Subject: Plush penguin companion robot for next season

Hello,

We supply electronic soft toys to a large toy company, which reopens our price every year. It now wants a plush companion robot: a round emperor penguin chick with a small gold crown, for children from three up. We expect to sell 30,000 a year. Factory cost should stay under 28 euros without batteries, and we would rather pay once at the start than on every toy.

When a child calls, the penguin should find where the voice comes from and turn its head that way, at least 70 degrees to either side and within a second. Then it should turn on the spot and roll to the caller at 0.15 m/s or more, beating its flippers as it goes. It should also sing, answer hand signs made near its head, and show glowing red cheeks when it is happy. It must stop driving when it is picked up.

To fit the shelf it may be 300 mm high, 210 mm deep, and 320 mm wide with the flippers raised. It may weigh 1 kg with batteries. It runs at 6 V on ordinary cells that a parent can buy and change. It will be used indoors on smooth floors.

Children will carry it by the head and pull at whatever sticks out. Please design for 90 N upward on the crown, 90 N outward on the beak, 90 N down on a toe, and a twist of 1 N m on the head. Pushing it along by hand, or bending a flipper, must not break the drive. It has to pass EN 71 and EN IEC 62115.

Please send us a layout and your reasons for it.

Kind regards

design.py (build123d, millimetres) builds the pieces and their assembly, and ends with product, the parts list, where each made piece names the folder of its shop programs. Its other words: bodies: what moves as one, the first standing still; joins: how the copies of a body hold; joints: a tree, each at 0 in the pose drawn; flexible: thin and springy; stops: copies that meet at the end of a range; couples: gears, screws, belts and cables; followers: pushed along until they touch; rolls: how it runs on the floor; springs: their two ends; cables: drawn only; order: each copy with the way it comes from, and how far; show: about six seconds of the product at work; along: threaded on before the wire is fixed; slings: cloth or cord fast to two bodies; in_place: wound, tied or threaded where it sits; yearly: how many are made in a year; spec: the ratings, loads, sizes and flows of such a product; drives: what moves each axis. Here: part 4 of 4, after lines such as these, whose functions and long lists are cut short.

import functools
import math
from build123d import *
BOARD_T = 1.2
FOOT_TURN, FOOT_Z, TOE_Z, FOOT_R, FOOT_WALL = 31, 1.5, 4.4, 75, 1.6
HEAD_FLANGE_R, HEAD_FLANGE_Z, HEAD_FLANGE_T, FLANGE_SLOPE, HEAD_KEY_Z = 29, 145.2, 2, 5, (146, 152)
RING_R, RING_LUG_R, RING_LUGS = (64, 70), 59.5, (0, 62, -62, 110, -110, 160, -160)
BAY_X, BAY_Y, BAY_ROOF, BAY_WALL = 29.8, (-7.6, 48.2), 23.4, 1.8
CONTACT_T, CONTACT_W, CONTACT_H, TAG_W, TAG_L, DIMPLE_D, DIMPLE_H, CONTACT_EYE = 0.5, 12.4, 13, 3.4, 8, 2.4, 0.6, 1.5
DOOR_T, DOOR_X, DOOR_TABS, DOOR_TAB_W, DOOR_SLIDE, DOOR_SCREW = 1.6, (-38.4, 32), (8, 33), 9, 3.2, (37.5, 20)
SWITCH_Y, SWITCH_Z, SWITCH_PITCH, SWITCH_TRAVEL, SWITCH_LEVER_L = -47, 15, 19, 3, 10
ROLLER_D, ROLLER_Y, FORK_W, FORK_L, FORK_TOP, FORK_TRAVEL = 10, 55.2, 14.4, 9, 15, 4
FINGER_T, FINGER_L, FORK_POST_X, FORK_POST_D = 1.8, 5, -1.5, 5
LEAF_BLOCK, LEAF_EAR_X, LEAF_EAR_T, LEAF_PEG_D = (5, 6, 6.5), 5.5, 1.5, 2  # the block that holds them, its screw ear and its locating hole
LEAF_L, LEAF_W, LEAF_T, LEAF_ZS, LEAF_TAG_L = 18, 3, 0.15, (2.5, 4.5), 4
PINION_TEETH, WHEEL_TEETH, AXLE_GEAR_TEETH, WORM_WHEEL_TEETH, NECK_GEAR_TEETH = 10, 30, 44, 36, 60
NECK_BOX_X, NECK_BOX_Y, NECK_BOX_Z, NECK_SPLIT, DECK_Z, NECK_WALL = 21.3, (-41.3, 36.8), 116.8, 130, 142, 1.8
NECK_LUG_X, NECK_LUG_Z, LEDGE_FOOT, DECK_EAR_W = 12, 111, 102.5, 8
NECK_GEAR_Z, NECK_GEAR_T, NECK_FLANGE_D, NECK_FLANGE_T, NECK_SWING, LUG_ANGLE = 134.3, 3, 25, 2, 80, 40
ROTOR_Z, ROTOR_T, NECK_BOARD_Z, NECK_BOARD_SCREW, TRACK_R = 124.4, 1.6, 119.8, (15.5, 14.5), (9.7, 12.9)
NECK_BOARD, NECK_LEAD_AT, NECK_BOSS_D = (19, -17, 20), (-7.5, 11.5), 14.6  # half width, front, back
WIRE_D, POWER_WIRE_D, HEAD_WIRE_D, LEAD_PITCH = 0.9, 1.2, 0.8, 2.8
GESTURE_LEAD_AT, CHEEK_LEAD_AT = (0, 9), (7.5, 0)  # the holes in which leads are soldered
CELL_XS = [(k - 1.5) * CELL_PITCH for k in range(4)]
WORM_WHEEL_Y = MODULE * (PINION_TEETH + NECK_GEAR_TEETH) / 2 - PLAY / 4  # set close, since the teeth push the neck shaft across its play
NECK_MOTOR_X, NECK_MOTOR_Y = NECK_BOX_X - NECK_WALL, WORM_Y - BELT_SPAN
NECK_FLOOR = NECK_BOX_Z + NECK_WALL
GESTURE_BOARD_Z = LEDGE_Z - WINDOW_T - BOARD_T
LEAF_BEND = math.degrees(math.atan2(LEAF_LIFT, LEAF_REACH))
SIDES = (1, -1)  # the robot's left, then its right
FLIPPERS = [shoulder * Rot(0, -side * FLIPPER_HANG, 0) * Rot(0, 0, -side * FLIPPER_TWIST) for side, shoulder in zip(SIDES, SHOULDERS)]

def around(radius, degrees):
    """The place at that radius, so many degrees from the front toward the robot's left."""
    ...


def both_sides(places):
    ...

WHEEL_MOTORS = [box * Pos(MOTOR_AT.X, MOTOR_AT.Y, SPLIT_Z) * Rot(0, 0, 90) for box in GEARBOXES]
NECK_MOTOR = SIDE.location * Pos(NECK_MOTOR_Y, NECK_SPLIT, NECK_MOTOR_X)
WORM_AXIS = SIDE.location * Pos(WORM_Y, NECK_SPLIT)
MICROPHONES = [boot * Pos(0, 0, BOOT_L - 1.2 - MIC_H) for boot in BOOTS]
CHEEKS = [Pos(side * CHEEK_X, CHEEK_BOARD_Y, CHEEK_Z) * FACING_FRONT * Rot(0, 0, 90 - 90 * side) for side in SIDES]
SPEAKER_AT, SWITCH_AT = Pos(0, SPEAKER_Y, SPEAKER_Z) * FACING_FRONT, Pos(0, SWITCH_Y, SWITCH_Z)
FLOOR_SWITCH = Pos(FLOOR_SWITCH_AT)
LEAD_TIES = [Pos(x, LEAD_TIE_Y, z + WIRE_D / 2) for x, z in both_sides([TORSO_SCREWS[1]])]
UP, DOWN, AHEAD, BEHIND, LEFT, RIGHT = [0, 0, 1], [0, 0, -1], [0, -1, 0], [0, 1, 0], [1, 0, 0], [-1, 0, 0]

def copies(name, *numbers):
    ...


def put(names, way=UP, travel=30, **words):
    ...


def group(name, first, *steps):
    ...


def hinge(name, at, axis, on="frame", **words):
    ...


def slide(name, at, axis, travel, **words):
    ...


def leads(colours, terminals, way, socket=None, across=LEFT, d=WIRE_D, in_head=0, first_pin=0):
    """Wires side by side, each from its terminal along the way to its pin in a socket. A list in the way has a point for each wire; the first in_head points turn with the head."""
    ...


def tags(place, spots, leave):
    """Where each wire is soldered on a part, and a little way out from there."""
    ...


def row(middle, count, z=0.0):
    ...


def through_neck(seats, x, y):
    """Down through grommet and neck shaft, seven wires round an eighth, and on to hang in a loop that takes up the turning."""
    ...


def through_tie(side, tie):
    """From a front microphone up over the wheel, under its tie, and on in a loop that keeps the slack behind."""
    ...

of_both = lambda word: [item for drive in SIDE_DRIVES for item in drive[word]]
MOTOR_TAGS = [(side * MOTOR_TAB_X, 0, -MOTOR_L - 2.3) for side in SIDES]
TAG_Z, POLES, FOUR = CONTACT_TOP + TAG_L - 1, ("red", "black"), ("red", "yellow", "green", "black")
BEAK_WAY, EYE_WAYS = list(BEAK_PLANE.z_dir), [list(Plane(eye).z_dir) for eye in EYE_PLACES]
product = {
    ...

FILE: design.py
    "joints": [
        hinge("neck", (0, 0, HEAD_FLANGE_Z), UP, range=[-NECK_SWING, NECK_SWING]), hinge("worm wheel", (0, WORM_WHEEL_Y, NECK_SPLIT), UP),
        hinge("worm", WORM_AXIS.position, LEFT), hinge("neck rotor", NECK_MOTOR.position, LEFT), *of_both("joints"),
        slide("fork", (0, ROLLER_Y, FORK_TOP), UP, [-FORK_TRAVEL, 0], lifted=True), {**hinge("roller", (0, ROLLER_Y, ROLLER_D / 2), LEFT, on="fork"), "type": "ball"},
        hinge("floor switch", (FLOOR_SWITCH * Pos(0, 0, LEAF_ZS[0])).position, RIGHT, range=[-LEAF_BEND / 2, LEAF_BEND]), slide("power", SWITCH_AT.position, LEFT, [-SWITCH_TRAVEL, 0], holds_by=["Switch lever-1", "Power switch-1"]),
    ],
    "stops": [*[{"joint": "neck", "at": side * NECK_SWING, "between": ["Neck shaft-1", "Neck cover-1"]} for side in SIDES],
              {"joint": "fork", "at": 0, "between": ["Roller fork-1", "Base-1"]}, {"joint": "fork", "at": -FORK_TRAVEL, "between": ["Fork screw-1", "Base-1"]}],
    "couples": [
        {"follows": "worm wheel", "drive": "neck", "ratio": -NECK_GEAR_TEETH / PINION_TEETH, "between": ["Worm wheel-1", "Neck gear-1"]},
        {"follows": "worm", "drive": "worm wheel", "ratio": WORM_WHEEL_TEETH, "between": ["Worm-1", "Worm wheel-1"]},
        {"follows": "neck rotor", "drive": "worm", "between": ["Motor pulley-1", "Worm pulley-1"], "belt": "Belt-1"}, *of_both("couples")],
    "followers": [*of_both("followers"), {"joint": "floor switch", "between": ["Floor switch lever-1", "Roller fork-1"], "toward": 1}],
    "slings": of_both("slings"),
    "springs": [*of_both("springs"), {"copy": "Fork spring-1", "from": ["fork", [FORK_POST_X, ROLLER_Y, FORK_TOP]], "to": ["frame", [FORK_POST_X, ROLLER_Y, BAY_ROOF]]}],
    "rolls": {"along": AHEAD, "wheels": [["left wheel", "Tyre-1"], ["right wheel", "Tyre-2"], ["roller.turn", "Roller-1"]]},
    "drives": [{"joint": "neck", "by": ["Motor-3", "Motor shaft-3"], "rated": 0.054, "peak": 0.14, "speed": 185}, *of_both("drives")],
    # Rails: 6 V from four AA cells through the slide switch, a 1.5 A resettable fuse and transistors that block reversed cells, 1.1 A with everything running.
    # 3.3 V, 0.15 A for the logic, from a low-dropout regulator behind a diode and 470 uF: it stays over 2.8 V while all three motors start on cells of 1.3 V. 3.3 V, 0.35 A for the sound, from a second one.
    # On 6 V: the two wheel motors and the neck motor (each 0.3 A running, 0.4 A when its clutch slips, or 0.6 A for the neck's, 1 A at the start), each on a 1.8 A bridge driver with brake and current limit; the cheek LEDs, 15 mA each, on a transistor.
    # On the logic's 3.3 V: controller, sound memory and the drivers' inputs; three microphones on a filtered bias, each on its own amplifier and analogue input; the gesture sensor on I2C; neck contacts and floor switch on inputs.
    # On the sound's 3.3 V: a bridged amplifier, which gives the speaker 0.4 W.
    # Each has its own lead to the socket of its name. The slide switch cuts all drives, and the floor switch has the controller stop the wheels.
    # The chest's leads have loops, so that they are plugged in with the chest 80 mm open. The head's three plugs, each under 6 across, drop through the neck shaft one after another.
    "cables": [
        *leads(["red"], [[(CELL_XS[0], BAY_Y[1] - CONTACT_T, TAG_Z), (CELL_XS[0], BAY_Y[1] - 4, TAG_Z)]], [(-12, 20, 31), (-5, -4, 35), (-1, -40, 35.5), (0, SWITCH_Y, SWITCH_Z + 14), (0, SWITCH_Y, SWITCH_Z + 10)], d=POWER_WIRE_D),
        *leads(["red"], tags(SWITCH_AT, [(4, 0, 10)], (0, 0, 4)), [(4, -40, 35.5), (2, -14, 36), (-1, -3, 40), (-1, -1, 52)], "battery", d=POWER_WIRE_D),
        *leads(["black"], [[(CELL_XS[3], BAY_Y[1] - CONTACT_T, TAG_Z), (CELL_XS[3], BAY_Y[1] - 4, TAG_Z)]], [(12, 20, 31), (3, 0, 33), (1, -4, 43), (1, 0, 53)], "battery", d=POWER_WIRE_D, first_pin=1),
        *leads(POLES, tags(WHEEL_MOTORS[0], MOTOR_TAGS, (0, -5, 0)), [(-16, 0, 58)], "left motor"),
        *leads(POLES, tags(WHEEL_MOTORS[1], MOTOR_TAGS, (0, -5, 0)), [(8, -49, 62), (7, -38, 71), (8, -10, 71), (16, 3, 62)], "right motor"),
        *leads(POLES, tags(NECK_MOTOR, MOTOR_TAGS, (0, 0, -2)), [(-NECK_LUG_X - 2, NECK_MOTOR_Y, NECK_FLOOR + 2), (-NECK_LUG_X - 2, NECK_MOTOR_Y, NECK_BOX_Z - 4), (-10, -2, 80)], "neck motor", BEHIND),
        *leads(POLES, tags(SPEAKER_AT, both_sides([(-2, -11.25, -4.1)]), (0, 0, -3)), [(6, -42, 84), (20, -34, 98), (26, -10, 104), (26, 18, 100), (22, 26, 84), (12, 12, 68)], "speaker"),
        *[wire for side, place, tie, name in zip(SIDES, MICROPHONES, LEAD_TIES, ("left", "right")) for wire in leads(POLES, tags(place, both_sides([(-1.1, 0, 0)]), (0, 0, -4)),
          through_tie(side, tie), f"{name} microphone")],
        *leads(POLES, tags(MICROPHONES[2], both_sides([(-1.1, 0, 0)]), (0, 0, -3)), [(6, 47, 84)], "rear microphone"),
        *leads(("blue", "black"), tags(FLOOR_SWITCH, [(0, 1 - LEAF_BLOCK[1] - LEAF_TAG_L, z) for z in LEAF_ZS], (0, -3, 0)), [(14, 23, 28), (26, 27, 29), (44, 30, 33), (50, 30, 44), (45, 30, 55)], "floor switch", BEHIND),
        *leads(FOUR, tags(Pos(0, 0, NECK_BOARD_Z), row(NECK_LEAD_AT, 4), (0, 0, -6)), [(-12, 24, 90), (-16, 42, 66)], "neck contacts"),
        *leads(FOUR, tags(Pos(0, 0, GESTURE_BOARD_Z), row(GESTURE_LEAD_AT, 4), (0, 0, -12)), [(0, 6, 200), *through_neck((0, 1, 2, 3), 0, -1)], "gesture sensor", d=HEAD_WIRE_D, in_head=6),
        *[wire for side, cheek, name, seats in zip(SIDES, CHEEKS, ("left", "right"), ((5, 4), (6, 7)))
          for wire in leads(POLES, tags(cheek, row(CHEEK_LEAD_AT, 2, -BOARD_T), (0, 0, -4)), [(side * 30, -8, 188), (side * 6, 0, 176), *through_neck(seats, side * 1.1, 1)], f"{name} cheek", d=HEAD_WIRE_D, in_head=7)],
    ],
    "order": [
        *of_both("order"),
        group("fork", "Roller fork-1", put("Roller-1", DOWN, 15), put("Fork spring-1", UP, 20)),
        group("contact 1", "Bridge contact-1", put("Cell spring-1", BEHIND, 10)), group("contact 2", "Bridge contact-2", put("Cell spring-3", BEHIND, 10)),
        group("contact 3", "Bridge contact-3", put("Cell spring-2", AHEAD, 10)), group("contact 4", "Terminal contact-2", put("Cell spring-4", AHEAD, 10)),
        group("rotor", "Contact rotor-1", put("Wiper-1", DOWN, 10), put("Wiper screw-1", DOWN, 10)),
        group("neck shaft", "Neck shaft-1", put("Neck gear-1", DOWN, 25), put("Neck spring-1", DOWN, 25), put("@rotor", DOWN, 20), put("Neck clip-1", DOWN, 10)),
        group("worm", "Worm shaft-1", put("Worm-1", RIGHT, 20), put("Worm pulley-1", LEFT, 12)),
        group("neck motor", ["Motor-3", "Motor shaft-3"], put("Motor pulley-1", LEFT, 12)),
        group("crown", "Crown-1", put("Sensor window-1", DOWN, 20), put("Gesture board-1", DOWN, 15), put("Sensor holder-1", DOWN, 15), put(copies("Crown screw", 1, 2), DOWN, 12)),
        group("face", "Hood front-1", put("Face mask-1", AHEAD, 60), *[put([f"Iris-{n}", f"Pupil-{n}"], way, 15) for n, way in enumerate(EYE_WAYS, 1)],
              *[put(f"Eye washer-{n}", [-v for v in way], 8) for n, way in enumerate(EYE_WAYS, 1)]),
        # the hood is machine-sewn but for 80 mm of each side seam above the cuff, which opens it to 470 round for a head of 380; these ends are ladder-stitched on the head
        group("head", "Head front-1", put("@face", AHEAD, 70), put("Upper beak-1", BEAK_WAY, 15), put("Beak screw-1", [-v for v in BEAK_WAY], 12), put("Lower beak-1", BEAK_WAY, 15), put("Beak screw-2", [-v for v in BEAK_WAY], 12),
              put(copies("Cheek cup", 1, 2), BEHIND, 35), put(copies("Cheek board", 1, 2), BEHIND, 30), put(copies("Cheek screw", 1, 2), BEHIND, 12), put("@crown", BEHIND, 30), put("Neck grommet-1", BEHIND, 10),
              put("Head back-1", BEHIND, 30), put(copies("Head screw", 1, 2, 3, 4), BEHIND, 50), put("Hood back-1", BEHIND, 70), {"put": ["Neck tie-1"], "in_place": "tied"}),
        group("neck drive", "Neck case-1", put("Worm wheel pin-1"), put("Neck board-1"), put(copies("Neck board screw", 1, 2), UP, 15), put("Worm wheel-1", UP, 20), put("@neck shaft", UP, 30),
              put("@worm", UP, 15), put("@neck motor", UP, 15), put("Neck cover-1"), put(copies("Neck screw", 1, 2, 3), DOWN, 15), {"put": ["Belt-1"], "in_place": "wound"}, put("Thrust ring-1", UP, 15), put("@head", UP, 15)),
        group("back", "Torso back-1", put("Microphone boot-3", AHEAD, 10), put("Microphone-3", AHEAD, 10)),
        group("chest", "Torso front-1", put("Speaker-1", BEHIND, 60), put(copies("Speaker screw", 1, 2), BEHIND, 12), put(copies("Microphone boot", 1, 2), BEHIND, 10), put(copies("Microphone", 1, 2), BEHIND, 10)),
        {"put": ["Base-1"]}, put("Door nut-1", UP, 10), put(["Terminal contact-1"], DOWN), *[put(f"@contact {n}", DOWN) for n in (1, 2, 3, 4)],
        put(["Power switch-1", "Switch lever-1"], UP, 20), put(copies("Switch screw", 1, 2), UP, 12), put("@fork", DOWN, 35), put("Fork screw-1", UP, 12), put(["Floor switch-1", "Floor switch terminals-1", "Floor switch lever-1"], UP, 15), put("Floor switch screw-1", UP, 12),
        put("@left gearbox", UP, 90), put("@right gearbox", UP, 135), put(copies("Post screw", 1, 2, 3, 4), UP, 12), put("Main board-1"), put(copies("Board screw", 1, 2, 3, 4), UP, 12),
        put("@back", BEHIND, 80), put("@left lever", AHEAD, 50), put("@right lever", AHEAD, 50), put("@neck drive", AHEAD, 130), put(copies("Lug screw", 1, 2), AHEAD, 12), put(copies("Flipper spring", 1, 2), AHEAD, 20),
        put("@chest", AHEAD, 80), put(copies("Torso screw", *range(1, 7)), BEHIND, 50),
        {"put": copies("Lead tie", 1, 2), "in_place": "tied"},  # through the flippers' windows, with the leads' slack drawn behind them
        # body fur, gussets and flippers are machine-sewn and stuffed but for the left side seam; the cover is wrapped on, the soft paddles are folded into their slots, and that seam is ladder-stitched
        put("Belly fur-1", AHEAD, 90), put("Back fur-1", BEHIND, 90), put("Bib-1", AHEAD, 80), put("Collar-1", BEHIND, 80), put("Tail filling-1", BEHIND, 30), put("Tail-1", BEHIND, 30),
        *[step for n, flipper in enumerate(FLIPPERS) for step in (*[put(f"{('Left', 'Right')[n]} {name}-1", -Plane(flipper).z_dir, 80) for name in ("gusset", "filling")], *[put(f"Flipper panel-{2 * n + k + 1}", -Plane(flipper).z_dir, 100) for k in (0, 1)])],
        put("Hem ring-1", DOWN, 15), put(copies("Hem screw", *range(1, len(RING_LUGS) + 1)), DOWN, 12), put(copies("Foot", 1, 2), DOWN, 20), put(copies("Foot screw", 1, 2, 3, 4), DOWN, 15),
        put(copies("Cell", 1, 2, 3, 4), DOWN, 25), put("Screw keeper-1", DOWN, 10), {"put": ["Battery door-1"], "path": [[DOOR_SLIDE, 0, 0], [0, 0, -15]]}, put("Door screw-1", DOWN, 12),
    ],
    "show": [{"move": {"neck": -70}, "seconds": 1}, {"move": {"neck": 70}, "seconds": 0.9}, {"move": {"neck": 0}, "light": True, "seconds": 0.8},
             {"move": {"roll": 250}, "seconds": 1.8}, {"move": {"roll": 125, "neck": 38}, "seconds": 1.2}],
    "spec": {"size": [None, 187, 270], "grams": 900, "volts": 6,
             "loads": [{"on": "Crown-1", "newtons": 90, "way": UP}, {"on": "Upper beak-1", "newtons": 90, "way": BEAK_WAY}, {"joint": "neck", "newton_metres": 1},
                       {"on": "Foot-1", "newtons": 90, "way": DOWN, "at": [*around(FOOT_R + 13, FOOT_TURN), TOE_Z + 5]}]},  # a child's pull and twist
}
